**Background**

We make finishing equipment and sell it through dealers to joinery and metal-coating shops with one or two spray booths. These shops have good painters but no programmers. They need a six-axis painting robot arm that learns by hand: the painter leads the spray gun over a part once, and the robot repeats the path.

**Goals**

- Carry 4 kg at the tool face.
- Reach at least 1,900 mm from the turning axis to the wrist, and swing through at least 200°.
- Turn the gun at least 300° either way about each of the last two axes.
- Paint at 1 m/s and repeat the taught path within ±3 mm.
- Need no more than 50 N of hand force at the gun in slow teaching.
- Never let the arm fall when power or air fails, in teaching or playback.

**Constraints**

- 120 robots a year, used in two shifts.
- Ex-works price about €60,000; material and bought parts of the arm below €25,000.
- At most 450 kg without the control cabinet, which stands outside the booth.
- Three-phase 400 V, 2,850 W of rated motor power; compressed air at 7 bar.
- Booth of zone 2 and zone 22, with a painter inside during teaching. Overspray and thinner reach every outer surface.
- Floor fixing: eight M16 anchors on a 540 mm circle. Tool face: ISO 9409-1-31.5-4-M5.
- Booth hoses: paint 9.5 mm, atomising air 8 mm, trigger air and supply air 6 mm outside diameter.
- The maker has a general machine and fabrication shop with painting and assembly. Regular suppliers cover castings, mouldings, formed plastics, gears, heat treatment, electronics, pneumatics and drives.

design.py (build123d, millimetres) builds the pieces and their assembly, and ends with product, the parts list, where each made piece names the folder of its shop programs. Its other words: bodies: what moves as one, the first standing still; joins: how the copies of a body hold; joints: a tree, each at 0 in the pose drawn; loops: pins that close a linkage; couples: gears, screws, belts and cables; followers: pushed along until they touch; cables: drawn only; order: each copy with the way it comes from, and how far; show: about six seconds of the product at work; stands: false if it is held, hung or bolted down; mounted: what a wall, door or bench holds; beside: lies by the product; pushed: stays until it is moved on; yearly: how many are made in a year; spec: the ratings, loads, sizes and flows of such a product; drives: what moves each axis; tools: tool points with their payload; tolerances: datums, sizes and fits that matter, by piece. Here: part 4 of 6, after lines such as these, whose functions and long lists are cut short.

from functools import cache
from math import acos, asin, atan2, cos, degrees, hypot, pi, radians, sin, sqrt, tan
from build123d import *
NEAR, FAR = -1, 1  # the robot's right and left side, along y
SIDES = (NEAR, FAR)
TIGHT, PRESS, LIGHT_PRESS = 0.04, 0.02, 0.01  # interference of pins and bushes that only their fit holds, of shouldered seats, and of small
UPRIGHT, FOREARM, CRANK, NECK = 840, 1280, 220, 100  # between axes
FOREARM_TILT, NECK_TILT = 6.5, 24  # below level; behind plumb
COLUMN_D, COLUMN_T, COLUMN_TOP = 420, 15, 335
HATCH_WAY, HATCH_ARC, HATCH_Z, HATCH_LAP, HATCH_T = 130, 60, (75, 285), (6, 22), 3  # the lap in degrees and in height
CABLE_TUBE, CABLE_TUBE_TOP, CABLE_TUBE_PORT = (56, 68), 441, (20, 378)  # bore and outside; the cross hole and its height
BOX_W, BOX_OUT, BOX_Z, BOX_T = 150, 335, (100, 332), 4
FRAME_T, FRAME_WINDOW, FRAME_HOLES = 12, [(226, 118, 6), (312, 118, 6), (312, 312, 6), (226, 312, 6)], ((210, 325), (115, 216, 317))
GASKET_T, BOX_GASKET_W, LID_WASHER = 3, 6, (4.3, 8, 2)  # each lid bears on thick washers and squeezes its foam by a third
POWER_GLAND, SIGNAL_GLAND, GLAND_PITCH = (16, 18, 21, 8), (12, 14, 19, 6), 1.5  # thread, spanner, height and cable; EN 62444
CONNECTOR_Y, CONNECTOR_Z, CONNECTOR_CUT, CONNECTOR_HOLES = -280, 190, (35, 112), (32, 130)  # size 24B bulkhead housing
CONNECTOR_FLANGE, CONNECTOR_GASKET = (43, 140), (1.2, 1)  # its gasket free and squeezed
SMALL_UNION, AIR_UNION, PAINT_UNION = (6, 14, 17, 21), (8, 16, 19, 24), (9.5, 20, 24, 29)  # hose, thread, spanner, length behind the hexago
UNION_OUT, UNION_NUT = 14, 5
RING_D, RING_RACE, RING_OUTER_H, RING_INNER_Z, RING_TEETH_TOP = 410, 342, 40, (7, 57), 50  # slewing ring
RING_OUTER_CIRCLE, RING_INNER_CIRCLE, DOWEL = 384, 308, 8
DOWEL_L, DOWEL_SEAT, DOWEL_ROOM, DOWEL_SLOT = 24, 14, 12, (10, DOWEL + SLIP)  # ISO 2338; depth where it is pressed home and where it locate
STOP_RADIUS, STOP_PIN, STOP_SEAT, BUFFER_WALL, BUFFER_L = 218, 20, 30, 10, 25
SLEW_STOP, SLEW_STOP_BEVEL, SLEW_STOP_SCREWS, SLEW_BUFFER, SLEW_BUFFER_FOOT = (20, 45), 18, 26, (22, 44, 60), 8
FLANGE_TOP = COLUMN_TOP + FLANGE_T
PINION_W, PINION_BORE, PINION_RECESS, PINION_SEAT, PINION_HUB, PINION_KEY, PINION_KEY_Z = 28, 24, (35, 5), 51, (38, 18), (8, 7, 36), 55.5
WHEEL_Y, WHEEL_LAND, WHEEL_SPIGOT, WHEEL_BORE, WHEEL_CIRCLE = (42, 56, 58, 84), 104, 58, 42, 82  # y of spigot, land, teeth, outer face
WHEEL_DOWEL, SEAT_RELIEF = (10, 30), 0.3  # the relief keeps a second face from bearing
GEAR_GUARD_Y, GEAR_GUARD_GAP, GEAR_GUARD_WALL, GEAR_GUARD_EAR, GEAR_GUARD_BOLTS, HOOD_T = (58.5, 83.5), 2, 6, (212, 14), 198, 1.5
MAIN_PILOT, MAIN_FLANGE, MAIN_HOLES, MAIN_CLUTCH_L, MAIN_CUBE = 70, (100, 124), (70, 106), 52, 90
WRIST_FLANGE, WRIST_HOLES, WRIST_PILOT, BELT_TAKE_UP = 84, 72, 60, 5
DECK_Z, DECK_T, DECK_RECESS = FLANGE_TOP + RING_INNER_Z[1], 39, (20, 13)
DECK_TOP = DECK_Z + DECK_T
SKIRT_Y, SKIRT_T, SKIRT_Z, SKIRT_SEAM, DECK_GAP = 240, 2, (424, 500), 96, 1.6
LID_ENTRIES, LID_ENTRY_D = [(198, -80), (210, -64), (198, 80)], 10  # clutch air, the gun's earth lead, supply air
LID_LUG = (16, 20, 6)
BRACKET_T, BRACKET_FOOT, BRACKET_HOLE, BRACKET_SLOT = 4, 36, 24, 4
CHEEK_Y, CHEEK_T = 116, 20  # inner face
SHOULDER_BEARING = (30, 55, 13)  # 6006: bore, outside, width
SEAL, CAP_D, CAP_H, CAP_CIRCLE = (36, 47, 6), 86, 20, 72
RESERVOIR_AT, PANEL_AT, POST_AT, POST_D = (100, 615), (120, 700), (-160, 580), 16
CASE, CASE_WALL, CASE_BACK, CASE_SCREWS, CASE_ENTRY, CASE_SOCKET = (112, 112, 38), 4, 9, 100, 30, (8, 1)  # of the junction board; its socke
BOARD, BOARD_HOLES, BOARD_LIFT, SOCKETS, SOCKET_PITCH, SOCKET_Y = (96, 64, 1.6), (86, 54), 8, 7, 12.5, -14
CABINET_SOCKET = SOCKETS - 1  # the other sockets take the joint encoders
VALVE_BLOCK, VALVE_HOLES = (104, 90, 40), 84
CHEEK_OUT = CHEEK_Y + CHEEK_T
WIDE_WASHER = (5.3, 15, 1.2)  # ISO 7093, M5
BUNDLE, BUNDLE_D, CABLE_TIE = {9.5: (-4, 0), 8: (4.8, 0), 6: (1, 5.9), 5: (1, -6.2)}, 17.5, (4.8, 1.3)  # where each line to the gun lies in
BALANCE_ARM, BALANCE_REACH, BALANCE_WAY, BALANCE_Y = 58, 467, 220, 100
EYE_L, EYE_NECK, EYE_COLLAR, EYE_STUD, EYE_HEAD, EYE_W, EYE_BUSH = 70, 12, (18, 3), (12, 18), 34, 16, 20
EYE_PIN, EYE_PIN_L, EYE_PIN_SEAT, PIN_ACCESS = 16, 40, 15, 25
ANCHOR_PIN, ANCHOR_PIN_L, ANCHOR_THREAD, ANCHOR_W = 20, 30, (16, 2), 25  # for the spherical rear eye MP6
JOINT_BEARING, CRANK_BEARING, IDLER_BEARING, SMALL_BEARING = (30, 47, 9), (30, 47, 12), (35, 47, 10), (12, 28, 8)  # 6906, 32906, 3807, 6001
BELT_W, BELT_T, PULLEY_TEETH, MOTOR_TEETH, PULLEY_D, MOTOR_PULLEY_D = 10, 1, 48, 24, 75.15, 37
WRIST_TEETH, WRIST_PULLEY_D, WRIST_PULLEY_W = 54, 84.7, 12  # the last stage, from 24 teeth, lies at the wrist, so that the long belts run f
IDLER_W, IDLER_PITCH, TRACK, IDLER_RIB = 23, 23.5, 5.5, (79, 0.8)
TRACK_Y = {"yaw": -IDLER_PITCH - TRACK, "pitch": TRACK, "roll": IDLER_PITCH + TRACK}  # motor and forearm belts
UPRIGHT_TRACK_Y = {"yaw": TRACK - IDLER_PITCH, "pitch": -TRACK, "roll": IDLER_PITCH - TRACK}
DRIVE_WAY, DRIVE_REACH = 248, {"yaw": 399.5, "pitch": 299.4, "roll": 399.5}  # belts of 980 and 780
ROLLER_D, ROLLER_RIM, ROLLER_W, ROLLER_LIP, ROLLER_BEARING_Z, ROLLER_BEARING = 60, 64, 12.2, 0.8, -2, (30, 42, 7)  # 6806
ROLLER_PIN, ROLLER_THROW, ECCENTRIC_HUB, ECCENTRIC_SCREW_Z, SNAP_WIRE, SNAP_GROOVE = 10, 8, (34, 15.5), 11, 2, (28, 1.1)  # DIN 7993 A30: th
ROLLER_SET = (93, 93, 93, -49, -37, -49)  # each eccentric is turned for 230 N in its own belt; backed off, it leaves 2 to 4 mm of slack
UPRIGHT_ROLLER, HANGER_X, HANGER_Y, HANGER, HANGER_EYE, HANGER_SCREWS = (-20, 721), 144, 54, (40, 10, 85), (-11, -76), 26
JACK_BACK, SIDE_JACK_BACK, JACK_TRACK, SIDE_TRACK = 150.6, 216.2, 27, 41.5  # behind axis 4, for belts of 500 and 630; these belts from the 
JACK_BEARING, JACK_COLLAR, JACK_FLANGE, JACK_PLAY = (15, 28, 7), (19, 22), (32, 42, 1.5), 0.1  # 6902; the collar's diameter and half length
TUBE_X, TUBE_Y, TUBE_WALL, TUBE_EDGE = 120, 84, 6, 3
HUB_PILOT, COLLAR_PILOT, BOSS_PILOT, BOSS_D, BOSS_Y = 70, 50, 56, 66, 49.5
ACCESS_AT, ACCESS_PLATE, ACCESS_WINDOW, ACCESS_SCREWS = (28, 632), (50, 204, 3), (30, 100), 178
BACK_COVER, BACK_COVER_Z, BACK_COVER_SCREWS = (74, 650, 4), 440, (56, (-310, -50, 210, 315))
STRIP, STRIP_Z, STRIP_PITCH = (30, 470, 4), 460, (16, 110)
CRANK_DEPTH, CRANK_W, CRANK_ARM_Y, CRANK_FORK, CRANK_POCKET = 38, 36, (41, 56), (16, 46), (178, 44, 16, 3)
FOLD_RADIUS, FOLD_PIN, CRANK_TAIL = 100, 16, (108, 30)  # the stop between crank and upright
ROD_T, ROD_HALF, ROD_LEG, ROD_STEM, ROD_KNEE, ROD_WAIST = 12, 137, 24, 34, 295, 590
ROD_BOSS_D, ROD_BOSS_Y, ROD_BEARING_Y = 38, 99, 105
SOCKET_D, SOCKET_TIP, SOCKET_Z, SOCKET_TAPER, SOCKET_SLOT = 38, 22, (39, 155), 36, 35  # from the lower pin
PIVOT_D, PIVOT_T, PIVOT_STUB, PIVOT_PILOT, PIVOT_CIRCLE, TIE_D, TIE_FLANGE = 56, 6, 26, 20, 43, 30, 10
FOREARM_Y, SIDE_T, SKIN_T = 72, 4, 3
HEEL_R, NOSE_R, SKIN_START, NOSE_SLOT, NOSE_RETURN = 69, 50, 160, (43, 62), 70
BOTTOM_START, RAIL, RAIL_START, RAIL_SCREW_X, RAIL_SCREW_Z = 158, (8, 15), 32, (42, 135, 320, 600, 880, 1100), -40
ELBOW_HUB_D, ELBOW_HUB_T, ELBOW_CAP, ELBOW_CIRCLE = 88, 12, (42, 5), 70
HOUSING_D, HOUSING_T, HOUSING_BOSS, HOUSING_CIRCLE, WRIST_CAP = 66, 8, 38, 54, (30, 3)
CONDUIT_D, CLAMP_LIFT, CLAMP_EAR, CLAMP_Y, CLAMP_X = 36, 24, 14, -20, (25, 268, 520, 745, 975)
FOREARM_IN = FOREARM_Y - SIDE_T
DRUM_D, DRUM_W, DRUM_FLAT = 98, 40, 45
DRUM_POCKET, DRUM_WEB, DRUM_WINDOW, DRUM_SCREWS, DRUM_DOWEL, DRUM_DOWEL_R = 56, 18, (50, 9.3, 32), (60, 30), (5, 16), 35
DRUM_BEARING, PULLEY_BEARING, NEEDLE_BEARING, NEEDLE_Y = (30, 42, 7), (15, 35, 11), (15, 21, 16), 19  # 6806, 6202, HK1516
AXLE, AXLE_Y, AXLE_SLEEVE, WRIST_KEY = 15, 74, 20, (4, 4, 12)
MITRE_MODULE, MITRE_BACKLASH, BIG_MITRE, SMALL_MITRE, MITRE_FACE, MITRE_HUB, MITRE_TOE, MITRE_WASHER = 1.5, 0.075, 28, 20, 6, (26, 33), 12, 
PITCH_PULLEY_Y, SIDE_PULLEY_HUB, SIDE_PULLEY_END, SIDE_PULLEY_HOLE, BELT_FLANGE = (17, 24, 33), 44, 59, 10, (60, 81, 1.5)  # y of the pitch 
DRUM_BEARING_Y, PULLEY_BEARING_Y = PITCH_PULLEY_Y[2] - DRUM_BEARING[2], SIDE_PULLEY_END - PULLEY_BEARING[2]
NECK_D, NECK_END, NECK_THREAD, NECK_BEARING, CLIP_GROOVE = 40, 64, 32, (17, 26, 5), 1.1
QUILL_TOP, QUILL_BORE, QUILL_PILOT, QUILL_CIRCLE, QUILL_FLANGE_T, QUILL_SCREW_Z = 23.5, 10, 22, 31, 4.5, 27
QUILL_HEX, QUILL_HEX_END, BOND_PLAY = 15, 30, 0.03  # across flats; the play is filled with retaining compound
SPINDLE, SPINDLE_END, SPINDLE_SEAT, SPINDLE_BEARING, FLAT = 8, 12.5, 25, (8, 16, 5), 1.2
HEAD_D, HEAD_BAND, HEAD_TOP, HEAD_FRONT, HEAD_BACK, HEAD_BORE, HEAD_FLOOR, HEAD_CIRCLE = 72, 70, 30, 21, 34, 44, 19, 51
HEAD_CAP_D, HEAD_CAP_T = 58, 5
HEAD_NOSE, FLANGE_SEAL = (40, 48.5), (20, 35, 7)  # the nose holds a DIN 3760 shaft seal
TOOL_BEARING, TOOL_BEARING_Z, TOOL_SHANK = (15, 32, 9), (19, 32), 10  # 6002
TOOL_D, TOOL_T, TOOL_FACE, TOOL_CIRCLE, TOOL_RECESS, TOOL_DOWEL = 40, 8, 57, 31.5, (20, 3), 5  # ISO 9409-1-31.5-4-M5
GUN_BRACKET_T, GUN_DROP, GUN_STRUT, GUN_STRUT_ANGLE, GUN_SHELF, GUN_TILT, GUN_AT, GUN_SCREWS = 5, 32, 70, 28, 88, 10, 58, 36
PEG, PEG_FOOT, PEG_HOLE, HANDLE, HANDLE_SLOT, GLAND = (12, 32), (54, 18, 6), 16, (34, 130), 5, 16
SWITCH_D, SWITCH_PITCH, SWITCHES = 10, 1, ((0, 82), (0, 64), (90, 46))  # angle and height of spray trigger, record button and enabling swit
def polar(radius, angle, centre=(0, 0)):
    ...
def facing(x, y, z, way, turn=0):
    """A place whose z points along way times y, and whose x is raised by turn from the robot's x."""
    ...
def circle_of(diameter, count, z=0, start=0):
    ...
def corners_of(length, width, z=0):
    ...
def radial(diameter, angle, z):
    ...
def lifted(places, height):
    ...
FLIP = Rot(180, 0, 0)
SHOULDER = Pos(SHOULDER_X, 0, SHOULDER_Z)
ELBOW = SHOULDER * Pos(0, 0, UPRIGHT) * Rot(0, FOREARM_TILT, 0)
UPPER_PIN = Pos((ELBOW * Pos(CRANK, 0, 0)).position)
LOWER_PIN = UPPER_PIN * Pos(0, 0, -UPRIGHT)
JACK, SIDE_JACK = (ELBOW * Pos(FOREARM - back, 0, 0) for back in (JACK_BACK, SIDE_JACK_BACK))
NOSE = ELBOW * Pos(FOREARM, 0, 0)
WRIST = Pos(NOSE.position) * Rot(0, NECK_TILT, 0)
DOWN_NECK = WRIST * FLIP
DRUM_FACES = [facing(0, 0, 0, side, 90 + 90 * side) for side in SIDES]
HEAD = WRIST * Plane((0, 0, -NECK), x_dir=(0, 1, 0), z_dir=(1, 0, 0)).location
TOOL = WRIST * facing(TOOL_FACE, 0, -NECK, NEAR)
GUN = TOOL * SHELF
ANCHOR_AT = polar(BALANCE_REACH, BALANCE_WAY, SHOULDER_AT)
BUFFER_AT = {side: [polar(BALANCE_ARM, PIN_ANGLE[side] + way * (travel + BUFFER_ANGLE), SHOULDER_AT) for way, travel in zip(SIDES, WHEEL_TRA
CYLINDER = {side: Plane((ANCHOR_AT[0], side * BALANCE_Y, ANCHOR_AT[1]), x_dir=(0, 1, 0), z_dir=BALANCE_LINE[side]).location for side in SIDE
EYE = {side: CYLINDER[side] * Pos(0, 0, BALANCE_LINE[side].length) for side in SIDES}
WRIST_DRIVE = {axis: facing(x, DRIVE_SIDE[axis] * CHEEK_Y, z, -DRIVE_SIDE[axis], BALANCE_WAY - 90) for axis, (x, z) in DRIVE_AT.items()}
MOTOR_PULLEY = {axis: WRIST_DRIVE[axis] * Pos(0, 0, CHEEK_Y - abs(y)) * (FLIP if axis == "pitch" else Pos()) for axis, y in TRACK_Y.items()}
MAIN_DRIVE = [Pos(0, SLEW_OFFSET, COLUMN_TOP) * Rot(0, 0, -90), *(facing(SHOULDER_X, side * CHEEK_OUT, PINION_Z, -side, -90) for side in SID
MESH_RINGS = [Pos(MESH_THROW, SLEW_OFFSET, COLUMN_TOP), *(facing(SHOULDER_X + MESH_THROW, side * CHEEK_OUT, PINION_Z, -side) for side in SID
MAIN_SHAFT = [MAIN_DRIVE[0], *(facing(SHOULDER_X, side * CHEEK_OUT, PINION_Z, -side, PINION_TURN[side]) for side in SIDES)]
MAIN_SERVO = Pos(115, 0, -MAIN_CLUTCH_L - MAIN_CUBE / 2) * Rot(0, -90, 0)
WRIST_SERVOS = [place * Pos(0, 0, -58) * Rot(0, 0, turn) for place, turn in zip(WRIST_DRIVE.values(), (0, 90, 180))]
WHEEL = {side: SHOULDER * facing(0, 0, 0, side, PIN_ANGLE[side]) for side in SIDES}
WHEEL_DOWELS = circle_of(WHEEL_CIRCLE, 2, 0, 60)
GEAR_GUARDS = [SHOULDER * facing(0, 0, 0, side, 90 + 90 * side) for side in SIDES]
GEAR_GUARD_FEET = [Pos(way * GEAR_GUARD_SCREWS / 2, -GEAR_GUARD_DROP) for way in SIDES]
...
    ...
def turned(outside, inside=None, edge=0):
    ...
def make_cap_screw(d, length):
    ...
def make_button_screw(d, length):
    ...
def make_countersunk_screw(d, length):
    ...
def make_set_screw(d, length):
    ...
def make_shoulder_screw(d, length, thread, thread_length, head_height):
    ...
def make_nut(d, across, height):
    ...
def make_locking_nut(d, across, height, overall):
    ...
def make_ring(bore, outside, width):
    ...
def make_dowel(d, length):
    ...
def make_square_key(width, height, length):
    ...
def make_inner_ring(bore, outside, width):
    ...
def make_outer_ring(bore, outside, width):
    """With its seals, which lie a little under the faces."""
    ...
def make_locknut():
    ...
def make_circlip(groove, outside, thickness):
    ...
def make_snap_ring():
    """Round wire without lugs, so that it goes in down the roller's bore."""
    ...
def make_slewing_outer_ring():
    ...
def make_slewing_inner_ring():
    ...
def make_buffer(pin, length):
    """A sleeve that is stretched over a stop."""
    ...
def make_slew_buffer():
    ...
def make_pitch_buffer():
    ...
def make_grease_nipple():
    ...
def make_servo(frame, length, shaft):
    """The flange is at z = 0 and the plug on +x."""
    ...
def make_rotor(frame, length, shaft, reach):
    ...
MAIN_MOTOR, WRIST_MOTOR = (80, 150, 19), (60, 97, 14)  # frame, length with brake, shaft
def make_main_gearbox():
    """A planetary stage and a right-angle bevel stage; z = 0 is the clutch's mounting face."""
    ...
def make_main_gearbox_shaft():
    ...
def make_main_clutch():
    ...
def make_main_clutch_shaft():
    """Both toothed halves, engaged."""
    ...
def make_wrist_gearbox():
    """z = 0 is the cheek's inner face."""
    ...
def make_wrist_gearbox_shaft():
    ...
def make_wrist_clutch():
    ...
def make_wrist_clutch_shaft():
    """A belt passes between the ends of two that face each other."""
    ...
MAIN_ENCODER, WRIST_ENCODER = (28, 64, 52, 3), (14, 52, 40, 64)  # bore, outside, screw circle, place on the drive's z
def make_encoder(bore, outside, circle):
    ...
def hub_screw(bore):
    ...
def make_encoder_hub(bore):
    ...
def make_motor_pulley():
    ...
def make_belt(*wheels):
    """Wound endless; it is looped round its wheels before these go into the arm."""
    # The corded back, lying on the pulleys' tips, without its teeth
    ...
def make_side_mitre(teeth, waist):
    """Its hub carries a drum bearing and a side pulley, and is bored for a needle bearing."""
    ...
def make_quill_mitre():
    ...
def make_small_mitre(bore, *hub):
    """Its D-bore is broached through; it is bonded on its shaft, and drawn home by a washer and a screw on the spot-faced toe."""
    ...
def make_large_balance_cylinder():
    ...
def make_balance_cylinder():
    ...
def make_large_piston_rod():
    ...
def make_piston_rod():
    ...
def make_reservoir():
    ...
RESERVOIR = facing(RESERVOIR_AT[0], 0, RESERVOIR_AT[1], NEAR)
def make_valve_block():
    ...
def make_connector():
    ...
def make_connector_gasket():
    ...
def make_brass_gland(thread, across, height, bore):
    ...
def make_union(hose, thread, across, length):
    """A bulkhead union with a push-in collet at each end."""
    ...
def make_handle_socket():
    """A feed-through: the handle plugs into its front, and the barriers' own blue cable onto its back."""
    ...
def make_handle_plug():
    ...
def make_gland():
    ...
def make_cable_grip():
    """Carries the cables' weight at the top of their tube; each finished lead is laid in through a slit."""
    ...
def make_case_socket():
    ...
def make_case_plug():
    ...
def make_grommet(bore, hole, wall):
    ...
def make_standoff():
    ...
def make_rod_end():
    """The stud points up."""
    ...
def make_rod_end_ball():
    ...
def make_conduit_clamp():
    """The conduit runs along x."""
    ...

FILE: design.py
@cache
def make_cable_tie():
    """Closed round the bundle, which runs along z, with its tail cut off."""
    (width, thickness), radius = CABLE_TIE, BUNDLE_D / 2
    with BuildPart() as tie:
        Cylinder(radius + thickness, width)
        block((-radius - 6, 1 - radius), (-4, 4), (-4, 4))  # the ratchet head
        Cylinder(radius, 2 * width, mode=Mode.SUBTRACT)
    return tie.part


GUN_PORTS = [Pos(-42, y, 28) * Rot(0, -90, 0) for y in (-14, 0, 14)]  # paint, atomising air, trigger air: G1/8


def make_spray_gun():
    """An automatic gun on its manifold, which stands on z = 0; it sprays along +x."""
    barrel = Pos(0, 0, 68) * Rot(0, 90, 0)
    with BuildPart() as gun:
        block((-30, 32), (-22, 22), (0, 42))
        chamfer(gun.edges().filter_by(Axis.Z).group_by(Axis.X)[-1], 7)
        with BuildSketch(Plane(barrel).offset(-30)) as body:
            Rectangle(54, 50)
            chamfer(body.vertices(), 9)
        extrude(amount=66)
        with Locations(barrel):  # flow knob, piston housing, head, retaining ring and air cap
            add(turned((-66, 30, -48, 22, -44, 44, 36, (48, 44), 70, 50, 80, 44, 98, 52, 118, (40, 32), 130, 8, 134), edge=1))
        with Locations(*(barrel * Pos(x, 0, 126) for x in (-13, 13))):
            Cone(6, 3.5, 18, align=STANDING)  # horns
        with Locations(*(facing(x, 22, 18, FAR) for x in (-14, 10))):
            add(turned((0, 12, 8, 6, 14, 14, 26), edge=1))  # atomising and fan valves
        with Locations(radial(64, 0, 28)):
            Cylinder(7, 9, align=STANDING)  # locking lever
        block((37, 40), (-5, 5), (6, 28))
        with Locations(*GUN_PORTS):
            Cylinder(6, 12, align=HANGING)
        holes([place * FLIP for place in circle_of(GUN_SCREWS, 2)], 6, 16)
    return gun.part


# Where the copies go

def within(frames, places):
    return [frame * place for frame in frames for place in places]


def both_sides(frame, y, turn=0):
    return [frame * facing(0, side * y, 0, side, turn) for side in SIDES]


def on_shaft(frame, *ys):
    return [frame * facing(0, y, 0, FAR) for y in ys]


def heights(frame, *zs):
    return [frame * Pos(0, 0, z) for z in zs]


WRIST_DRIVES = list(WRIST_DRIVE.values())
IDLERS = [place for frame in (SHOULDER, ELBOW) for place in on_shaft(frame, -IDLER_PITCH, 0, IDLER_PITCH)]
IDLER_SPACERS = [place for frame in (SHOULDER, ELBOW) for place in on_shaft(frame, IDLER_FACE - IDLER_PITCH, IDLER_FACE)]
SPINDLE_GEARS = [DOWN_NECK, WRIST * Pos(0, 0, -NECK)]
SIDE_GEARS = both_sides(WRIST, 0)
PITCH_PULLEYS = within([WRIST], DRUM_FACES)
UNION_SEATS = within([CONNECTOR_PLATE], INLETS)
UNION_NUTS = lifted(UNION_SEATS, -BOX_T - UNION_NUT)
POWER_GLANDS, SIGNAL_GLANDS = within([GLAND_WALL], POWER_ENTRIES), [*within([GLAND_WALL], SIGNAL_ENTRIES), AIR_ENTRY]
CASE_FLOOR, CASE_SOCKETS = PANEL[FAR] * Pos(0, 0, CASE_BACK), within([PANEL[FAR]], CASE_ENTRIES)
ARM_STOPS = [facing(x, side * CHEEK_Y, z, -side) for side in SIDES for x, z in BUFFER_AT[side]]
EYE_SPACERS = [WHEEL[side] * Pos(BALANCE_ARM, 0, WHEEL_Y[3]) for side in SIDES]
ANCHORS = [facing(ANCHOR_AT[0], side * CHEEK_Y, ANCHOR_AT[1], -side) for side in SIDES]
BELT_FLANGES = both_sides(SIDE_JACK, JACK_COLLAR[1]) + on_shaft(JACK, TRACK_Y["pitch"] + TRACK)
PARKED_HANDLE = Pos(-330, -430, HANDLE[0] / 2) * Rot(0, -90, 0)
PULLEY_R, MOTOR_R, WRIST_R = PULLEY_D / 2, MOTOR_PULLEY_D / 2, WRIST_PULLEY_D / 2
ON_UPRIGHT_BELT, ON_SHORT_BELT, ON_LONG_BELT = ((*polar(ROLLER_THROW, turn, pin), -ROLLER_D / 2 - BELT_T) for turn, pin in zip(ROLLER_SET[2:], (UPRIGHT_ROLLER, FOREARM_ROLLER, FOREARM_ROLLER)))
CAP, BUTTON, SUNK, GRUB, PIN = "ISO4762 M", "ISO7380 M", "ISO10642 M", "ISO4026 M", "ISO2338 "
FASTENERS = {  # standard, size, length, places; every thread without a locking nut gets thread locker, except the earth screws and the handle's
    "Guard screw": (BUTTON, 5, 10, GUARD_SCREWS),
    "Strap screw": (BUTTON, 4, 6, STRAP_SCREWS),
    "Hatch screw": (BUTTON, 5, 10, lifted(HATCH_SCREWS, HATCH_T)),
    "Plate screw": (BUTTON, 4, 12, within([CONNECTOR_PLATE], lifted(FRAME_SCREWS, BOX_T))),
    "Connector screw": (CAP, 4, 10, within([CONNECTOR_PLATE * CONNECTOR], corners_of(*CONNECTOR_HOLES, CONNECTOR_GASKET[1] + 4))),
    "Ring screw": (CAP, 12, 55, circle_of(RING_OUTER_CIRCLE, 12, FLANGE_TOP + RING_OUTER_H)),
    "Ring dowel": (PIN, DOWEL, DOWEL_L, [place * FLIP for place in lifted(RING_DOWELS, FLANGE_TOP + DOWEL_SEAT)]),
    "Deck dowel": (PIN, DOWEL, DOWEL_L, lifted(DECK_DOWELS, DECK_Z - DOWEL_SEAT) + [place * FLIP for side in SIDES for place in lifted(CHEEK_DOWELS[side], DOWEL_SEAT)]),
    "Earth screw": (CAP, 6, 10, [EARTH_STUD * Pos(0, 0, FLANGE_TOP), DECK_EARTH, EARTH_STUD * Pos(0, 0, COLUMN_TOP) * FLIP]),
    "Slew stop screw": (CAP, 10, 60, within(SLEW_STOPS, lifted(SLEW_STOP_HOLES, SLEW_STOP[1]))),
    "Slew buffer screw": (CAP, 6, 16, lifted(SLEW_BUFFERS, SLEW_BUFFER_FOOT)),
    "Deck screw": (CAP, 12, 60, circle_of(RING_INNER_CIRCLE, 10, DECK_TOP)),
    "Cheek screw": (CAP, 12, 50, CHEEK_SCREWS),
    "Bracket screw": (CAP, 6, 16, lifted(BRACKET_SCREWS, BRACKET_T)),
    "Skirt screw": (BUTTON, 5, 10, SKIRT_SCREWS),
    "Front skirt screw": (BUTTON, 5, 8, BOW_SCREWS),
    "Cover screw": (BUTTON, 5, 12, lifted(COVER_SCREWS[NEAR] + COVER_SCREWS[FAR], WIDE_WASHER[2])),
    "Main drive screw": (CAP, 8, 80, within(MAIN_DRIVE, [place * FLIP for place in corners_of(*MAIN_HOLES, -MAIN_CLUTCH_L - 10)])),
    "Wrist drive screw": (CAP, 5, 35, within(WRIST_DRIVES, [place * FLIP for place in corners_of(WRIST_HOLES, WRIST_HOLES, -CHEEK_T - 7)])),
    "Encoder screw": (CAP, 3, 16, [place for drives, (_, _, circle, z) in ((MAIN_DRIVE, MAIN_ENCODER), (WRIST_DRIVES, WRIST_ENCODER)) for place in within(drives, circle_of(circle, 2, z + 10, 90))]),
    "Encoder set screw": (GRUB, 3, 5, [place * hub_screw(bore) for shafts, (bore, _, _, z) in ((MAIN_SHAFT, MAIN_ENCODER), (WRIST_DRIVES, WRIST_ENCODER)) for place in lifted(shafts, z)]),
    "Pinion screw": (SUNK, 6, 20, lifted(MAIN_SHAFT, PINION_SEAT + PINION_W)),
    "Pulley set screw": (GRUB, 5, 6, within(MOTOR_PULLEY.values(), [radial(24, 0, 11)])),
    "Wheel screw": (CAP, 8, 35, within(WHEEL.values(), circle_of(WHEEL_CIRCLE, 6, WHEEL_Y[3] - 8, 30))),
    "Wheel dowel": (PIN, *WHEEL_DOWEL, within(WHEEL.values(), lifted(WHEEL_DOWELS, WHEEL_Y[0]))),
    "Nip guard screw": (SUNK, 6, 70, within(GEAR_GUARDS, [place * FLIP for place in lifted(GEAR_GUARD_FEET, GEAR_GUARD_Y[0])])),
    "Hood screw": (CAP, 4, 10, within(GEAR_GUARDS, lifted(GEAR_GUARD_EARS, HOOD_T))),
    "Shoulder cap screw": (CAP, 5, 16, within(both_sides(SHOULDER, CHEEK_OUT), circle_of(CAP_CIRCLE, 4, 6))),
    "Reservoir screw": (CAP, 8, 30, both_sides(Pos(RESERVOIR.position), CHEEK_OUT)),
    "Valve screw": (CAP, 5, 50, within([PANEL[NEAR]], circle_of(VALVE_HOLES, 2, VALVE_BLOCK[2]))),
    "Case screw": (CAP, 5, 30, within([PANEL[FAR]], [place * FLIP for place in lifted(CASE_FIXING, -CHEEK_T)])),
    "Board screw": (CAP, 3, 6, within([CASE_FLOOR], corners_of(*BOARD_HOLES, BOARD_LIFT + BOARD[2]))),
    "Lid screw": (BUTTON, 4, 12, within([PANEL[FAR]], corners_of(CASE_SCREWS, CASE_SCREWS, CASE[2] + LID_WASHER[2] + SKIN_T))),
    "Access screw": (BUTTON, 4, 8, within([SHOULDER * ACCESS], lifted(ACCESS_HOLES, ACCESS_PLATE[2]))),
    "Back cover screw": (BUTTON, 4, 8, within([SHOULDER * BACK_WALL], lifted(BACK_HOLES, BACK_COVER[2]))),
    "Fold stop screw": (BUTTON, 8, 20, [SHOULDER * FOLD_STOP * FLIP * Pos(0, 0, TUBE_Y / 2)]),
    "Strip screw": (BUTTON, 4, 10, within([SHOULDER * FRONT_WALL], STRIP_HOLES)),
    "Roller screw": (BUTTON, 6, 16, [ROLLER_PINS[0] * facing(0, -TUBE_Y / 2, 0, NEAR)]),
    "Hanger pin screw": (BUTTON, 6, 20, both_sides(ROLLER_PINS[1], HANGER_Y + HANGER[1])),
    "Hanger screw": (BUTTON, 4, 12, within(within([ELBOW], HANGERS), lifted(HANGER_HOLES, SKIN_T))),
    "Eccentric set screw": (GRUB, 5, 10, [roller * facing(-ROLLER_THROW, 0, ECCENTRIC_SCREW_Z, side if k > 2 else -side) * Pos(0, 0, ROLLER_PIN / 2 + 10)
                                          for k, (roller, (_, _, side)) in enumerate(zip(ROLLERS, ROLLER_SEATS))]),
    "Pitch stop screw": (BUTTON, 4, 12, within(within([ELBOW], PITCH_STOPS), PITCH_STOP_HOLES)),
    "Clamp screw": (BUTTON, 4, 8, within(CLAMPS[:2], [Pos(CLAMP_EAR, 0, 3)])),
    "Clamp bolt": (BUTTON, 4, 12, within(CLAMPS[2:], [Pos(CLAMP_EAR, 0, 3)])),
    "Elbow hub screw": (BUTTON, 8, 16, within(both_sides(ELBOW, FOREARM_Y, 90), circle_of(ELBOW_CIRCLE, 3))),
    "Elbow cap screw": (BUTTON, 10, 20, both_sides(ELBOW, FOREARM_Y + ELBOW_CAP[1])),
    "Pivot screw": (CAP, 5, 20, within(both_sides(ELBOW * Pos(CRANK, 0, 0), FOREARM_Y + PIVOT_T), circle_of(PIVOT_CIRCLE, 6))),
    "Rail screw": (BUTTON, 5, 12, [place for x in RAIL_SCREW_X for place in both_sides(ELBOW * Pos(x, 0, RAIL_SCREW_Z), FOREARM_Y)]),
    "Jack screw": (BUTTON, 8, 20, both_sides(SIDE_JACK, FOREARM_Y) + both_sides(JACK, FOREARM_Y)),
    "Housing screw": (BUTTON, 4, 12, within(both_sides(NOSE, FOREARM_Y), circle_of(HOUSING_CIRCLE, 6))),
    "Axle screw": (BUTTON, 5, 12, both_sides(WRIST, AXLE_Y + WRIST_CAP[1])),
    "Drum screw": (SUNK, 4, 25, within(PITCH_PULLEYS, corners_of(*DRUM_SCREWS, PITCH_PULLEY_Y[2]))),
    "Drum dowel": (PIN, *DRUM_DOWEL, within(PITCH_PULLEYS, [Pos(0, DRUM_DOWEL_R, (DRUM_W - DRUM_DOWEL[1]) / 2)])),
    "Quill set screw": (GRUB, 4, 6, [DOWN_NECK * radial(QUILL_HEX - BOND_PLAY + 12, 0, QUILL_SCREW_Z)]),
    "Quill screw": (SUNK, 3, 10, within([WRIST], circle_of(QUILL_CIRCLE, 4, HEAD_TOP + QUILL_FLANGE_T - NECK, 45))),
    "Mitre screw": (BUTTON, 3, 8, within(SPINDLE_GEARS, [Pos(0, 0, MITRE_TOE - MITRE_WASHER[2]) * FLIP])),
    "Tool gear screw": (BUTTON, 5, 12, [HEAD * Pos(0, 0, MITRE_TOE - WIDE_WASHER[2]) * FLIP]),
    "Grease plug": (GRUB, 8, 8, heights(DOWN_NECK, NECK + HEAD_BAND / 2 - 0.5) + heights(WRIST, DRUM_D / 2 - 0.5)),
    "Head cap screw": (CAP, 3, 12, within([HEAD], circle_of(HEAD_CIRCLE, 4, HEAD_FRONT + HEAD_CAP_T, 45))),
    "Tool screw": (CAP, 5, 12, within([HEAD], circle_of(TOOL_CIRCLE, 4, TOOL_FACE + GUN_BRACKET_T, 45))),
    "Tool dowel": (PIN, TOOL_DOWEL, 12, [HEAD * Pos(0, TOOL_CIRCLE / 2, TOOL_FACE - TOOL_T)]),
    "Gun screw": (SUNK, 6, 25, within([GUN], [place * FLIP for place in circle_of(GUN_SCREWS, 2, -GUN_BRACKET_T - PEG_FOOT[2])])),
}
BEARINGS = {  # name, sizes, grams, places
    "Shoulder bearing": ("ball bearing 6006-2RS, 30 x 55 x 13", SHOULDER_BEARING, 120, both_sides(SHOULDER, BEARING_Y)),
    "Idler bearing": ("double-row ball bearing 3807-2RS, 35 x 47 x 10", IDLER_BEARING, 45, lifted(IDLERS, -IDLER_FACE)),
    "Crank bearing": ("taper roller bearing 32906, 30 x 47 x 12, greased, with its Nilos ring", CRANK_BEARING, 72, on_shaft(SHOULDER, WHEEL_Y[0], WHEEL_Y[3] - CRANK_BEARING[2])),
    "Elbow bearing": ("ball bearing 6906-2RS, 30 x 47 x 9", JOINT_BEARING, 50, both_sides(ELBOW, BOSS_Y - JOINT_BEARING[2])),
    "Jack bearing": ("BEARING 6902", JACK_BEARING, 16, both_sides(SIDE_JACK, JACK_COLLAR[1]) + both_sides(SIDE_JACK, SIDE_JACK_END - JACK_BEARING[2]) + both_sides(JACK, JACK_COLLAR[1])),
    "Roller bearing": ("ball bearing 6806-2RS, 30 x 42 x 7", ROLLER_BEARING, 24, lifted(ROLLERS, ROLLER_BEARING_Z)),
    "Rod bearing": ("BEARING 6001", SMALL_BEARING, 22, both_sides(UPPER_PIN, ROD_BEARING_Y)),
    "Drum bearing": ("ball bearing 6806-2RS, 30 x 42 x 7", DRUM_BEARING, 24, lifted(SIDE_GEARS, DRUM_BEARING_Y)),
    "Pulley bearing": ("BEARING 6202", PULLEY_BEARING, 45, lifted(SIDE_GEARS, PULLEY_BEARING_Y)),
    "Neck bearing": ("BEARING 6803", NECK_BEARING, 8, heights(DOWN_NECK, DRUM_WINDOW[2], NECK_END - NECK_BEARING[2])),
    "Spindle bearing": ("BEARING 688", SPINDLE_BEARING, 4, heights(DOWN_NECK, NECK - HEAD_TOP)),
    "Tool bearing": ("BEARING 6002", TOOL_BEARING, 30, heights(HEAD, *TOOL_BEARING_Z)),
}
MAKERS = {CAP: make_cap_screw, BUTTON: make_button_screw, SUNK: make_countersunk_screw, GRUB: make_set_screw, PIN: make_dowel}


def copies(piece, places):
    return [place * piece for place in places]


def fitted(name):
    standard, size, length, places = FASTENERS[name]
    return copies(MAKERS[standard](size, length), places)


def rings(make, name):
    _, sizes, _, places = BEARINGS[name]
    return copies(make(*sizes), places)


if __name__ == "__main__":
    assembly = Compound(children=[
        Pos() * make_floor_plate(),  # Floor plate-1
        Pos() * make_column(),  # Column-1
        Pos() * make_hatch_cover(),  # Hatch cover-1
        Pos() * make_base_flange(),  # Base flange-1
        Pos() * make_guard_ring(),  # Guard ring-1
        Pos() * make_guard_strap(),  # Guard strap-1

        BOX_SIDE[FAR] * Pos(0, 0, BOX_W / 2) * make_box_hood(),  # Box hood-1
        BOX_SIDE[FAR] * make_box_side(),  # Box side-1
        BOX_SIDE[NEAR] * Pos(0, 0, -FRAME_T) * make_box_frame(),  # Box frame-1
        GLAND_WALL * make_box_back(),  # Box back-1
        *copies(make_brass_gland(*POWER_GLAND), POWER_GLANDS),  # Power gland
        *copies(make_brass_gland(*SIGNAL_GLAND), SIGNAL_GLANDS),  # Small gland
        BOX_SIDE[NEAR] * make_box_gasket(),  # Box gasket-1
        CONNECTOR_PLATE * make_connector_plate(),  # Connector plate-1
        CONNECTOR_PLATE * CONNECTOR * make_connector_gasket(),  # Connector gasket-1
        CONNECTOR_PLATE * CONNECTOR * Pos(0, 0, CONNECTOR_GASKET[1]) * make_connector(),  # Connector-1
        *copies(make_union(*SMALL_UNION), UNION_SEATS[:2]),  # Bulkhead fitting
        *copies(make_nut(*SMALL_UNION[1:3], UNION_NUT), UNION_NUTS[:2]),  # Bulkhead nut
        UNION_SEATS[2] * make_union(*AIR_UNION),  # Air union-1
        UNION_NUTS[2] * make_nut(*AIR_UNION[1:3], UNION_NUT),  # Air union nut-1
        UNION_SEATS[3] * make_union(*PAINT_UNION),  # Paint union-1
        UNION_NUTS[3] * make_nut(*PAINT_UNION[1:3], UNION_NUT),  # Paint union nut-1
        CONNECTOR_PLATE * HANDLE_SOCKET * make_handle_socket(),  # Handle socket-1
        CONNECTOR_PLATE * HANDLE_SOCKET * Pos(0, 0, -BOX_T - 3) * make_nut(16, 19, 3),  # Socket nut-1
        CONNECTOR_PLATE * HANDLE_SOCKET * Pos(0, 0, 4) * make_handle_plug(),  # Handle plug-1
        Pos(0, 0, FLANGE_TOP) * make_slewing_outer_ring(),  # Slewing outer ring-1
        Pos(0, 0, FLANGE_TOP) * make_slewing_inner_ring(),  # Slewing inner ring-1
        *copies(make_slew_stop(), SLEW_STOPS),  # Slew stop
        *copies(make_slew_buffer(), SLEW_BUFFERS),  # Slew buffer
        Pos(STOP_RADIUS, 0, DECK_Z + STOP_SEAT) * FLIP * make_dowel(STOP_PIN, 80),  # Stop pin-1
        *copies(make_dowel(STOP_PIN, CHEEK_T + BUFFER_L), lifted(ARM_STOPS, -CHEEK_T)),  # Arm stop
        *copies(make_buffer(STOP_PIN, BUFFER_L), ARM_STOPS),  # Arm buffer
        *copies(make_servo(*MAIN_MOTOR), within(MAIN_DRIVE, [MAIN_SERVO])),  # Main servo
        *copies(make_rotor(*MAIN_MOTOR, 103), within(MAIN_DRIVE, [MAIN_SERVO])),  # Main rotor
        *copies(make_main_gearbox(), MAIN_DRIVE),  # Main gearbox
        *copies(make_main_gearbox_shaft(), MAIN_SHAFT),  # Main gearbox shaft
        *copies(make_main_clutch(), MAIN_DRIVE),  # Main clutch
        *copies(make_main_clutch_shaft(), MAIN_SHAFT),  # Main clutch shaft
        *copies(make_encoder(*MAIN_ENCODER[:3]), lifted(MAIN_DRIVE, MAIN_ENCODER[3])),  # Main encoder
        *copies(make_encoder_hub(MAIN_ENCODER[0]), lifted(MAIN_SHAFT, MAIN_ENCODER[3])),  # Main encoder hub
        *copies(make_square_key(*PINION_KEY), within(MAIN_SHAFT, [key_place(PINION_BORE, PINION_KEY, PINION_KEY_Z)])),  # Pinion key
        MAIN_SHAFT[0] * Pos(0, 0, PINION_SEAT) * make_slew_pinion(),  # Slew pinion-1
        *copies(make_arm_pinion(), lifted(MAIN_SHAFT[1:], PINION_SEAT)),  # Arm pinion
        *copies(make_pinion_washer(), lifted(MAIN_SHAFT, PINION_SEAT + PINION_W - PINION_RECESS[1])),  # Pinion washer
        MESH_RINGS[0] * make_slew_mesh_ring(),  # Slew mesh ring-1
        *copies(make_arm_mesh_ring(), MESH_RINGS[1:]),  # Arm mesh ring
        *copies(make_nip_guard(), GEAR_GUARDS),  # Nip guard
        *copies(make_wheel_hood(), GEAR_GUARDS),  # Wheel hood
        *copies(make_nip_guard_spacer(), within(GEAR_GUARDS, lifted(GEAR_GUARD_FEET, GEAR_GUARD_Y[1]))),  # Nip guard spacer
        Pos() * make_deck(),  # Deck-1
        GREASE_POINT * make_grease_nipple(),  # Grease nipple-1
        Pos() * make_cable_tube(),  # Cable tube-1
        Pos(0, 0, CABLE_TUBE_TOP) * make_cable_grip(),  # Cable grip-1
        facing(0, -CHEEK_Y, 0, NEAR) * make_right_cheek(),  # Right cheek-1
        facing(0, CHEEK_Y, 0, NEAR) * make_left_cheek(),  # Left cheek-1
        Pos() * make_front_skirt(),  # Front skirt-1
        Pos() * make_rear_skirt(),  # Rear skirt-1
        Pos(0, 0, SKIRT_Z[1] - SKIRT_T) * make_skirt_lid(),  # Skirt lid-1
        *copies(make_lid_lug(), lifted(BOW_SCREWS, -SKIRT_T - LID_LUG[2] - 0.1)),  # Lid lug
        *copies(make_grommet(6, LID_ENTRY_D, SKIRT_T), [Pos(*spot, SKIRT_Z[1]) for spot in LID_ENTRIES]),  # Skirt grommet
        *copies(make_skirt_bracket(), SKIRT_BRACKETS),  # Skirt bracket
        *copies(make_ring(6.4, 12, DECK_GAP), lifted(SKIRT_LOW_SCREWS, -SKIRT_T - DECK_GAP)),  # Skirt washer
        *copies(make_cover_bracket(), COVER_BRACKETS),  # Cover bracket
        *copies(make_cover_post(), both_sides(Pos(POST_AT[0], 0, POST_AT[1]), CHEEK_OUT)),  # Cover post
        FLAT_SIDE * make_right_cover(),  # Right cover-1
        FLAT_SIDE * make_left_cover(),  # Left cover-1
        *copies(make_ring(*WIDE_WASHER), COVER_SCREWS[NEAR] + COVER_SCREWS[FAR]),  # Cover washer
        *copies(make_cable_tie(), TIES),  # Cable tie
        RESERVOIR * make_reservoir(),  # Air reservoir-1
        PANEL[NEAR] * make_valve_block(),  # Valve block-1
        PANEL[FAR] * make_board_case(),  # Board case-1
        *copies(make_case_socket(), CASE_SOCKETS[:CABINET_SOCKET]),  # Encoder socket
        *copies(make_case_plug(), CASE_SOCKETS[:CABINET_SOCKET]),  # Encoder plug
        CASE_SOCKETS[CABINET_SOCKET] * make_case_socket(),  # Supply socket-1
        CASE_SOCKETS[CABINET_SOCKET] * make_case_plug(),  # Supply plug-1
        PANEL[FAR] * Pos(0, 0, CASE[2]) * make_case_gasket(),  # Case gasket-1
        *copies(make_ring(*LID_WASHER), within([PANEL[FAR]], corners_of(CASE_SCREWS, CASE_SCREWS, CASE[2])) + within([BOX_SIDE[NEAR]], FRAME_SCREWS)),  # Lid washer
        PANEL[FAR] * Pos(0, 0, CASE[2] + LID_WASHER[2]) * make_case_lid(),  # Case lid-1
        *copies(make_standoff(), within([CASE_FLOOR], corners_of(*BOARD_HOLES))),  # Standoff
        CASE_FLOOR * Pos(0, 0, BOARD_LIFT) * make_junction_board(),  # Junction board-1
        *copies(make_servo(*WRIST_MOTOR), WRIST_SERVOS),  # Wrist servo
        *copies(make_rotor(*WRIST_MOTOR, 24.5), WRIST_SERVOS),  # Wrist rotor
        *copies(make_wrist_gearbox(), WRIST_DRIVES),  # Wrist gearbox
        *copies(make_wrist_gearbox_shaft(), WRIST_DRIVES),  # Wrist gearbox shaft
        *copies(make_wrist_clutch(), WRIST_DRIVES),  # Wrist clutch
        *copies(make_wrist_clutch_shaft(), WRIST_DRIVES),  # Wrist clutch shaft
        *copies(make_encoder(*WRIST_ENCODER[:3]), lifted(WRIST_DRIVES, WRIST_ENCODER[3])),  # Wrist encoder
        *copies(make_encoder_hub(WRIST_ENCODER[0]), lifted(WRIST_DRIVES, WRIST_ENCODER[3])),  # Wrist encoder hub
        *copies(make_motor_pulley(), MOTOR_PULLEY.values()),  # Motor pulley
        *copies(make_belt((0, 0, PULLEY_R), (DRIVE_REACH["yaw"], 0, MOTOR_R)), [SHOULDER * facing(0, TRACK_Y[axis], 0, NEAR, DRIVE_WAY) for axis in ("yaw", "roll")]),  # Long motor belt
        SHOULDER * facing(0, TRACK_Y["pitch"], 0, NEAR, DRIVE_WAY) * make_belt((0, 0, PULLEY_R), (DRIVE_REACH["pitch"], 0, MOTOR_R)),  # Short motor belt-1
        *copies(make_belt((0, 0, PULLEY_R), (0, UPRIGHT, PULLEY_R), ON_UPRIGHT_BELT), [SHOULDER * facing(0, y, 0, NEAR) for y in UPRIGHT_TRACK_Y.values()]),  # Upright belt
        ELBOW * facing(0, TRACK_Y["pitch"], 0, NEAR) * make_belt((0, 0, PULLEY_R), (FOREARM - JACK_BACK, 0, PULLEY_R), ON_LONG_BELT),  # Long forearm belt-1
        *copies(make_belt((0, 0, PULLEY_R), (FOREARM - SIDE_JACK_BACK, 0, PULLEY_R), ON_SHORT_BELT), [ELBOW * facing(0, TRACK_Y[axis], 0, NEAR) for axis in ("yaw", "roll")]),  # Short forearm belt
        *copies(make_belt((0, 0, MOTOR_R), (JACK_BACK, 0, WRIST_R)), both_sides(JACK, JACK_TRACK)),  # Jack belt
        *copies(make_belt((0, 0, MOTOR_R), (SIDE_JACK_BACK, 0, WRIST_R)), both_sides(SIDE_JACK, SIDE_TRACK)),  # Side belt
        CYLINDER[NEAR] * make_large_balance_cylinder(),  # Large balance cylinder-1
        EYE[NEAR] * Pos(0, 0, -EYE_L) * make_large_piston_rod(),  # Large piston rod-1
        CYLINDER[FAR] * make_balance_cylinder(),  # Balance cylinder-1
        EYE[FAR] * Pos(0, 0, -EYE_L) * make_piston_rod(),  # Piston rod-1
        *copies(make_balance_eye(), EYE.values()),  # Balance eye
        *copies(make_ring(EYE_PIN + 0.03, EYE_BUSH + TIGHT, EYE_W), within(EYE.values(), [radial(-EYE_W, 0, 0)])),  # Eye bush
        *copies(make_eye_spacer(), EYE_SPACERS),  # Eye spacer
        *copies(make_shoulder_screw(EYE_PIN, EYE_PIN_L, 12, 11, 5), lifted(EYE_SPACERS, EYE_PIN_L - EYE_PIN_SEAT)),  # Balance pin
        *copies(make_anchor_spacer(), ANCHORS),  # Anchor spacer
        *copies(make_shoulder_screw(ANCHOR_PIN, ANCHOR_PIN_L, ANCHOR_THREAD[0], 22, 14), lifted(ANCHORS, ANCHOR_PIN_L)),  # Anchor pin
        SHOULDER * facing(0, 0, 0, FAR) * make_shoulder_shaft(),  # Shoulder shaft-1
        SHOULDER * facing(0, SHAFT_END, 0, FAR) * make_locknut(),  # Locknut-1
        *copies(make_ring(*SEAL), both_sides(SHOULDER, CHEEK_Y)),  # Shoulder seal
        *copies(make_shoulder_cap(), both_sides(SHOULDER, CHEEK_OUT)),  # Shoulder cap
        *copies(make_drive_wheel(), WHEEL.values()),  # Drive wheel
        *copies(make_idler(), IDLERS),  # Idler
        *copies(make_idler_flange(), within(IDLERS, [turn * Pos(0, 0, IDLER_W / 2 - IDLER_RIB[1]) for turn in (FLIP, Pos())])),  # Idler flange
        *copies(make_idler_sleeve(), on_shaft(SHOULDER, 0) + on_shaft(ELBOW, 0)),  # Idler sleeve
        *copies(make_sleeve_collar(), on_shaft(SHOULDER, IDLER_PITCH + IDLER_FACE) + on_shaft(ELBOW, IDLER_PITCH + IDLER_FACE)),  # Sleeve collar
        *copies(make_idler_spacer(), IDLER_SPACERS),  # Idler spacer
        *copies(make_wall_spacer(), both_sides(ELBOW, SLEEVE_END)),  # Wall spacer
        WHEEL[FAR] * make_collar_bush(),  # Collar bush-1
        *copies(make_elbow_shim(), both_sides(ELBOW, BOSS_Y)),  # Elbow shim
        WHEEL[NEAR] * make_hub_spacer(),  # Hub spacer-1
        WHEEL[FAR] * Pos(0, 0, WHEEL_Y[0] + CRANK_BEARING[2]) * make_crank_spacer(),  # Crank spacer-1
        *copies(make_cheek_spacer(), [WHEEL[side] * Pos(0, 0, WHEEL_Y[3]) for side in (FAR, NEAR)]),  # Cheek spacer
        SHOULDER * make_upright_tube(),  # Upright tube-1
        WHEEL[NEAR] * make_shoulder_hub(),  # Shoulder hub-1
        WHEEL[FAR] * make_shoulder_collar(),  # Shoulder collar-1
        *copies(make_elbow_boss(), both_sides(ELBOW, 0)),  # Elbow boss
        SHOULDER * ACCESS * make_access_plate(),  # Access plate-1
        SHOULDER * FRONT_WALL * Pos(0, 0, -TUBE_WALL - STRIP[2]) * make_wear_strip(),  # Wear strip-1
        SHOULDER * BACK_WALL * make_back_cover(),  # Back cover-1
        SHOULDER * FOLD_STOP * make_fold_stop(),  # Fold stop-1
        SHOULDER * FOLD_STOP * Pos(0, 0, CRANK_ARM_Y[0]) * make_buffer(FOLD_PIN, CRANK_ARM_Y[1] - CRANK_ARM_Y[0]),  # Fold buffer-1
        *copies(make_belt_roller(), ROLLERS),  # Belt roller
        *copies(make_roller_eccentric(), ROLLERS),  # Roller eccentric
        *copies(make_snap_ring(), lifted(ROLLERS, ROLLER_BEARING_Z - SNAP_GROOVE[1])),  # Roller circlip
        ROLLER_PINS[0] * FLAT_SIDE * make_upright_roller_pin(),  # Upright roller pin-1
        ROLLER_PINS[1] * FLAT_SIDE * make_forearm_roller_pin(),  # Forearm roller pin-1
        *copies(make_roller_hanger(), within([ELBOW], HANGERS)),  # Roller hanger
        *copies(make_conduit_clamp(), CLAMPS),  # Conduit clamp
        *copies(make_locking_nut(4, 7, 3.2, 5), within(CLAMPS[2:], [Pos(CLAMP_EAR, 0, -SKIN_T) * FLIP])),  # Clamp nut
        SHOULDER * facing(0, 0, 0, NEAR, -FOREARM_TILT) * make_crank(),  # Crank-1
        LOWER_PIN * facing(0, -CRANK_W / 2, 0, NEAR) * make_shoulder_screw(12, 35, 10, 13, 8),  # Crank pin-1
        LOWER_PIN * facing(0, CRANK_W / 2, 0, FAR) * make_locking_nut(10, 16, 8.4, 11.4),  # Crank nut-1
        LOWER_PIN * make_rod_end(),  # Rod end-1
        LOWER_PIN * FLAT_SIDE * make_rod_end_ball(),  # Rod end ball-1
        LOWER_PIN * Pos(0, 0, SOCKET_Z[0] - 6) * Rot(0, 0, 30) * make_nut(12, 18, 6),  # Jam nut-1
        LOWER_PIN * make_rod_socket(),  # Rod socket-1
        UPPER_PIN * Pos(-ROD_T / 2, 0, 0) * Plane.YZ.location * make_push_rod(),  # Push rod-1
        *copies(make_rod_boss(), both_sides(UPPER_PIN, 0, -90)),  # Rod boss

        *copies(make_shoulder_screw(12, 15, 10, 15, 8), both_sides(UPPER_PIN, ROD_BEARING_Y + SMALL_BEARING[2])),  # Rod pin
        *copies(make_rod_pivot(), both_sides(ELBOW * Pos(CRANK, 0, 0), 0)),  # Rod pivot
        ELBOW * facing(CRANK, 0, 0, FAR) * make_forearm_tie(),  # Forearm tie-1
        *copies(make_forearm_side(), [ELBOW * facing(0, y, 0, NEAR) for y in (-FOREARM_IN, FOREARM_Y)]),  # Forearm side
        ELBOW * FLAT_SIDE * make_forearm_top(),  # Forearm top-1
        ELBOW * Pos(0, 0, -NOSE_R) * make_forearm_bottom(),  # Forearm bottom-1
        *copies(make_forearm_rail(), [ELBOW * Pos(0, side * (FOREARM_IN - RAIL[0] / 2), 0) for side in SIDES]),  # Forearm rail
        *copies(make_elbow_hub(), both_sides(ELBOW, 0, 90)),  # Elbow hub
        ELBOW * facing(0, 0, 0, FAR) * make_elbow_shaft(),  # Elbow shaft-1
        *copies(make_elbow_cap(), both_sides(ELBOW, FOREARM_Y)),  # Elbow cap
        JACK * facing(0, 0, 0, FAR) * make_jack_pulley(),  # Jack pulley-1
        *copies(make_side_jack_pulley(), both_sides(SIDE_JACK, 0)),  # Side jack pulley
        *copies(make_jack_flange(), both_sides(SIDE_JACK, SIDE_TRACK + TRACK) + both_sides(JACK, JACK_TRACK + TRACK)),  # Jack flange
        *copies(make_jack_pin(), on_shaft(SIDE_JACK, 0) + on_shaft(JACK, 0)),  # Jack pin
        *copies(make_jack_spacer(), both_sides(JACK, JACK_END)),  # Jack spacer
        *copies(make_side_jack_spacer(), both_sides(SIDE_JACK, SIDE_JACK_END)),  # Side jack spacer
        *copies(make_pitch_stop(), within([ELBOW], PITCH_STOPS)),  # Pitch stop
        *copies(make_pitch_buffer(), [ELBOW * stop * PITCH_STOP_SEAT for stop in PITCH_STOPS]),  # Pitch buffer
        *copies(make_wrist_housing(), both_sides(NOSE, 0)),  # Wrist housing
        *copies(make_wrist_cap(), both_sides(WRIST, AXLE_Y)),  # Wrist cap
        SIDE_GEARS[1] * make_wrist_axle(),  # Wrist axle-1
        *copies(make_long_axle_spacer(), lifted(SIDE_GEARS, SIDE_PULLEY_END)),  # Long axle spacer
        *copies(make_short_axle_spacer(), both_sides(UPPER_PIN, ROD_BOSS_Y - 1)),  # Short axle spacer
        *copies(make_pitch_pulley(), PITCH_PULLEYS),  # Pitch pulley
        *copies(make_belt_flange(), BELT_FLANGES),  # Belt flange
        *copies(make_side_pulley(), SIDE_GEARS),  # Side pulley
        SIDE_GEARS[0] * make_side_mitre(BIG_MITRE, MITRE_HUB[1]),  # Yaw mitre gear-1
        SIDE_GEARS[1] * make_side_mitre(SMALL_MITRE, MITRE_HUB[0]),  # Roll mitre gear-1
        *copies(make_ring(AXLE + 0.03, NEEDLE_BEARING[1] + TIGHT, NEEDLE_BEARING[2]), lifted(SIDE_GEARS, NEEDLE_Y)),  # Needle bearing
        *copies(make_square_key(*WRIST_KEY), within(SIDE_GEARS, [key_place(DRUM_BEARING[0], WRIST_KEY, SIDE_TRACK)])),  # Wrist key
        WRIST * make_wrist_drum(),  # Wrist drum-1
        DOWN_NECK * make_wrist_neck(),  # Wrist neck-1
        DOWN_NECK * make_quill(),  # Quill-1
        DOWN_NECK * make_quill_mitre(),  # Quill mitre gear-1
        DOWN_NECK * Pos(0, 0, DRUM_WINDOW[2] - 1) * make_circlip(16.2, 20.5, 1),  # Quill circlip-1
        DOWN_NECK * Pos(0, 0, SPINDLE_SEAT + 0.1) * make_ring(SPINDLE + 0.03, QUILL_BORE + PRESS, 8),  # Spindle bush-1
        DOWN_NECK * make_spindle(),  # Spindle-1
        *copies(make_small_mitre(SPINDLE, 16, SPINDLE_SEAT - 2, 10.5, SPINDLE_SEAT), SPINDLE_GEARS),  # Spindle mitre gear
        *copies(make_ring(*MITRE_WASHER), lifted(SPINDLE_GEARS, MITRE_TOE - MITRE_WASHER[2])),  # Mitre washer
        HEAD * make_small_mitre(TOOL_SHANK, FLANGE_SEAL[0] - 1, TOOL_BEARING_Z[0]),  # Tool mitre gear-1
        HEAD * make_wrist_head(),  # Wrist head-1
        HEAD * make_head_cap(),  # Head cap-1
        HEAD * Pos(0, 0, MITRE_TOE - WIDE_WASHER[2]) * make_ring(*WIDE_WASHER),  # Tool washer-1
        HEAD * Pos(0, 0, TOOL_BEARING_Z[0] + TOOL_BEARING[2]) * make_tool_spacer(),  # Tool spacer-1
        HEAD * Pos(0, 0, HEAD_NOSE[1] - FLANGE_SEAL[2]) * make_ring(FLANGE_SEAL[0] + 0.04, FLANGE_SEAL[1] + 0.1, FLANGE_SEAL[2]),  # Flange seal-1
        HEAD * make_tool_flange(),  # Tool flange-1
        TOOL * make_gun_bracket(),  # Gun bracket-1
        HEAD * Pos(0, 0, TOOL_FACE) * make_gun_pilot(),  # Gun pilot-1
        GUN * make_spray_gun(),  # Spray gun-1
        GUN * Pos(0, 0, -GUN_BRACKET_T) * make_handle_peg(),  # Handle peg-1
        PARKED_HANDLE * make_teaching_handle(),  # Teaching handle-1
        PARKED_HANDLE * radial(0, 90, HANDLE_SCREW_Z) * turned((0, 5, 16, 20, 20), edge=0.5),  # Handle screw-1
        PARKED_HANDLE * FLIP * make_gland(),  # Handle gland-1
        *copies(turned((-12, SWITCH_D, 0, 14, 2, 8, 5)), within([PARKED_HANDLE], HANDLE_SWITCHES[:2])),  # Handle button
        PARKED_HANDLE * HANDLE_SWITCHES[2] * turned((-12, SWITCH_D, 0, 16, 2, 12, 7)),  # Enabling switch-1
        *rings(make_inner_ring, "Shoulder bearing"),  # Shoulder bearing inner
        *rings(make_outer_ring, "Shoulder bearing"),  # Shoulder bearing outer
        *rings(make_inner_ring, "Idler bearing"),  # Idler bearing inner
        *rings(make_outer_ring, "Idler bearing"),  # Idler bearing outer
        *rings(make_inner_ring, "Crank bearing"),  # Crank bearing inner
        *rings(make_outer_ring, "Crank bearing"),  # Crank bearing outer
        *rings(make_inner_ring, "Elbow bearing"),  # Elbow bearing inner
        *rings(make_outer_ring, "Elbow bearing"),  # Elbow bearing outer
        *rings(make_inner_ring, "Jack bearing"),  # Jack bearing inner
        *rings(make_outer_ring, "Jack bearing"),  # Jack bearing outer
        *rings(make_inner_ring, "Roller bearing"),  # Roller bearing inner
        *rings(make_outer_ring, "Roller bearing"),  # Roller bearing outer
        *rings(make_inner_ring, "Rod bearing"),  # Rod bearing inner
        *rings(make_outer_ring, "Rod bearing"),  # Rod bearing outer
        *rings(make_inner_ring, "Drum bearing"),  # Drum bearing inner
        *rings(make_outer_ring, "Drum bearing"),  # Drum bearing outer
        *rings(make_inner_ring, "Pulley bearing"),  # Pulley bearing inner
        *rings(make_outer_ring, "Pulley bearing"),  # Pulley bearing outer
        *rings(make_inner_ring, "Neck bearing"),  # Neck bearing inner
        *rings(make_outer_ring, "Neck bearing"),  # Neck bearing outer
        *rings(make_inner_ring, "Spindle bearing"),  # Spindle bearing inner
        *rings(make_outer_ring, "Spindle bearing"),  # Spindle bearing outer
        *rings(make_inner_ring, "Tool bearing"),  # Tool bearing inner
        *rings(make_outer_ring, "Tool bearing"),  # Tool bearing outer
        *fitted("Guard screw"),  # Guard screw
        *fitted("Strap screw"),  # Strap screw
        *fitted("Hatch screw"),  # Hatch screw
        *fitted("Plate screw"),  # Plate screw
        *fitted("Connector screw"),  # Connector screw
        *fitted("Ring screw"),  # Ring screw
        *fitted("Ring dowel"),  # Ring dowel
        *fitted("Deck dowel"),  # Deck dowel
        *fitted("Earth screw"),  # Earth screw
        *fitted("Slew stop screw"),  # Slew stop screw
        *fitted("Slew buffer screw"),  # Slew buffer screw
        *fitted("Deck screw"),  # Deck screw
        *fitted("Cheek screw"),  # Cheek screw
        *fitted("Bracket screw"),  # Bracket screw
        *fitted("Skirt screw"),  # Skirt screw
        *fitted("Front skirt screw"),  # Front skirt screw
        *fitted("Cover screw"),  # Cover screw
        *fitted("Main drive screw"),  # Main drive screw
        *fitted("Wrist drive screw"),  # Wrist drive screw
        *fitted("Encoder screw"),  # Encoder screw
        *fitted("Encoder set screw"),  # Encoder set screw
        *fitted("Pinion screw"),  # Pinion screw
        *fitted("Pulley set screw"),  # Pulley set screw
        *fitted("Wheel screw"),  # Wheel screw
        *fitted("Wheel dowel"),  # Wheel dowel
        *fitted("Nip guard screw"),  # Nip guard screw
        *fitted("Hood screw"),  # Hood screw
        *fitted("Shoulder cap screw"),  # Shoulder cap screw
        *fitted("Reservoir screw"),  # Reservoir screw
        *fitted("Valve screw"),  # Valve screw
        *fitted("Case screw"),  # Case screw
        *fitted("Board screw"),  # Board screw
        *fitted("Lid screw"),  # Lid screw
        *fitted("Access screw"),  # Access screw
        *fitted("Back cover screw"),  # Back cover screw
        *fitted("Fold stop screw"),  # Fold stop screw
        *fitted("Strip screw"),  # Strip screw
        *fitted("Roller screw"),  # Roller screw
        *fitted("Hanger pin screw"),  # Hanger pin screw
        *fitted("Hanger screw"),  # Hanger screw
        *fitted("Eccentric set screw"),  # Eccentric set screw
        *fitted("Pitch stop screw"),  # Pitch stop screw
        *fitted("Clamp screw"),  # Clamp screw
        *fitted("Clamp bolt"),  # Clamp bolt
        *fitted("Elbow hub screw"),  # Elbow hub screw
        *fitted("Elbow cap screw"),  # Elbow cap screw
        *fitted("Pivot screw"),  # Pivot screw
        *fitted("Rail screw"),  # Rail screw
        *fitted("Jack screw"),  # Jack screw
        *fitted("Housing screw"),  # Housing screw
        *fitted("Axle screw"),  # Axle screw
        *fitted("Drum screw"),  # Drum screw
        *fitted("Drum dowel"),  # Drum dowel
        *fitted("Quill set screw"),  # Quill set screw
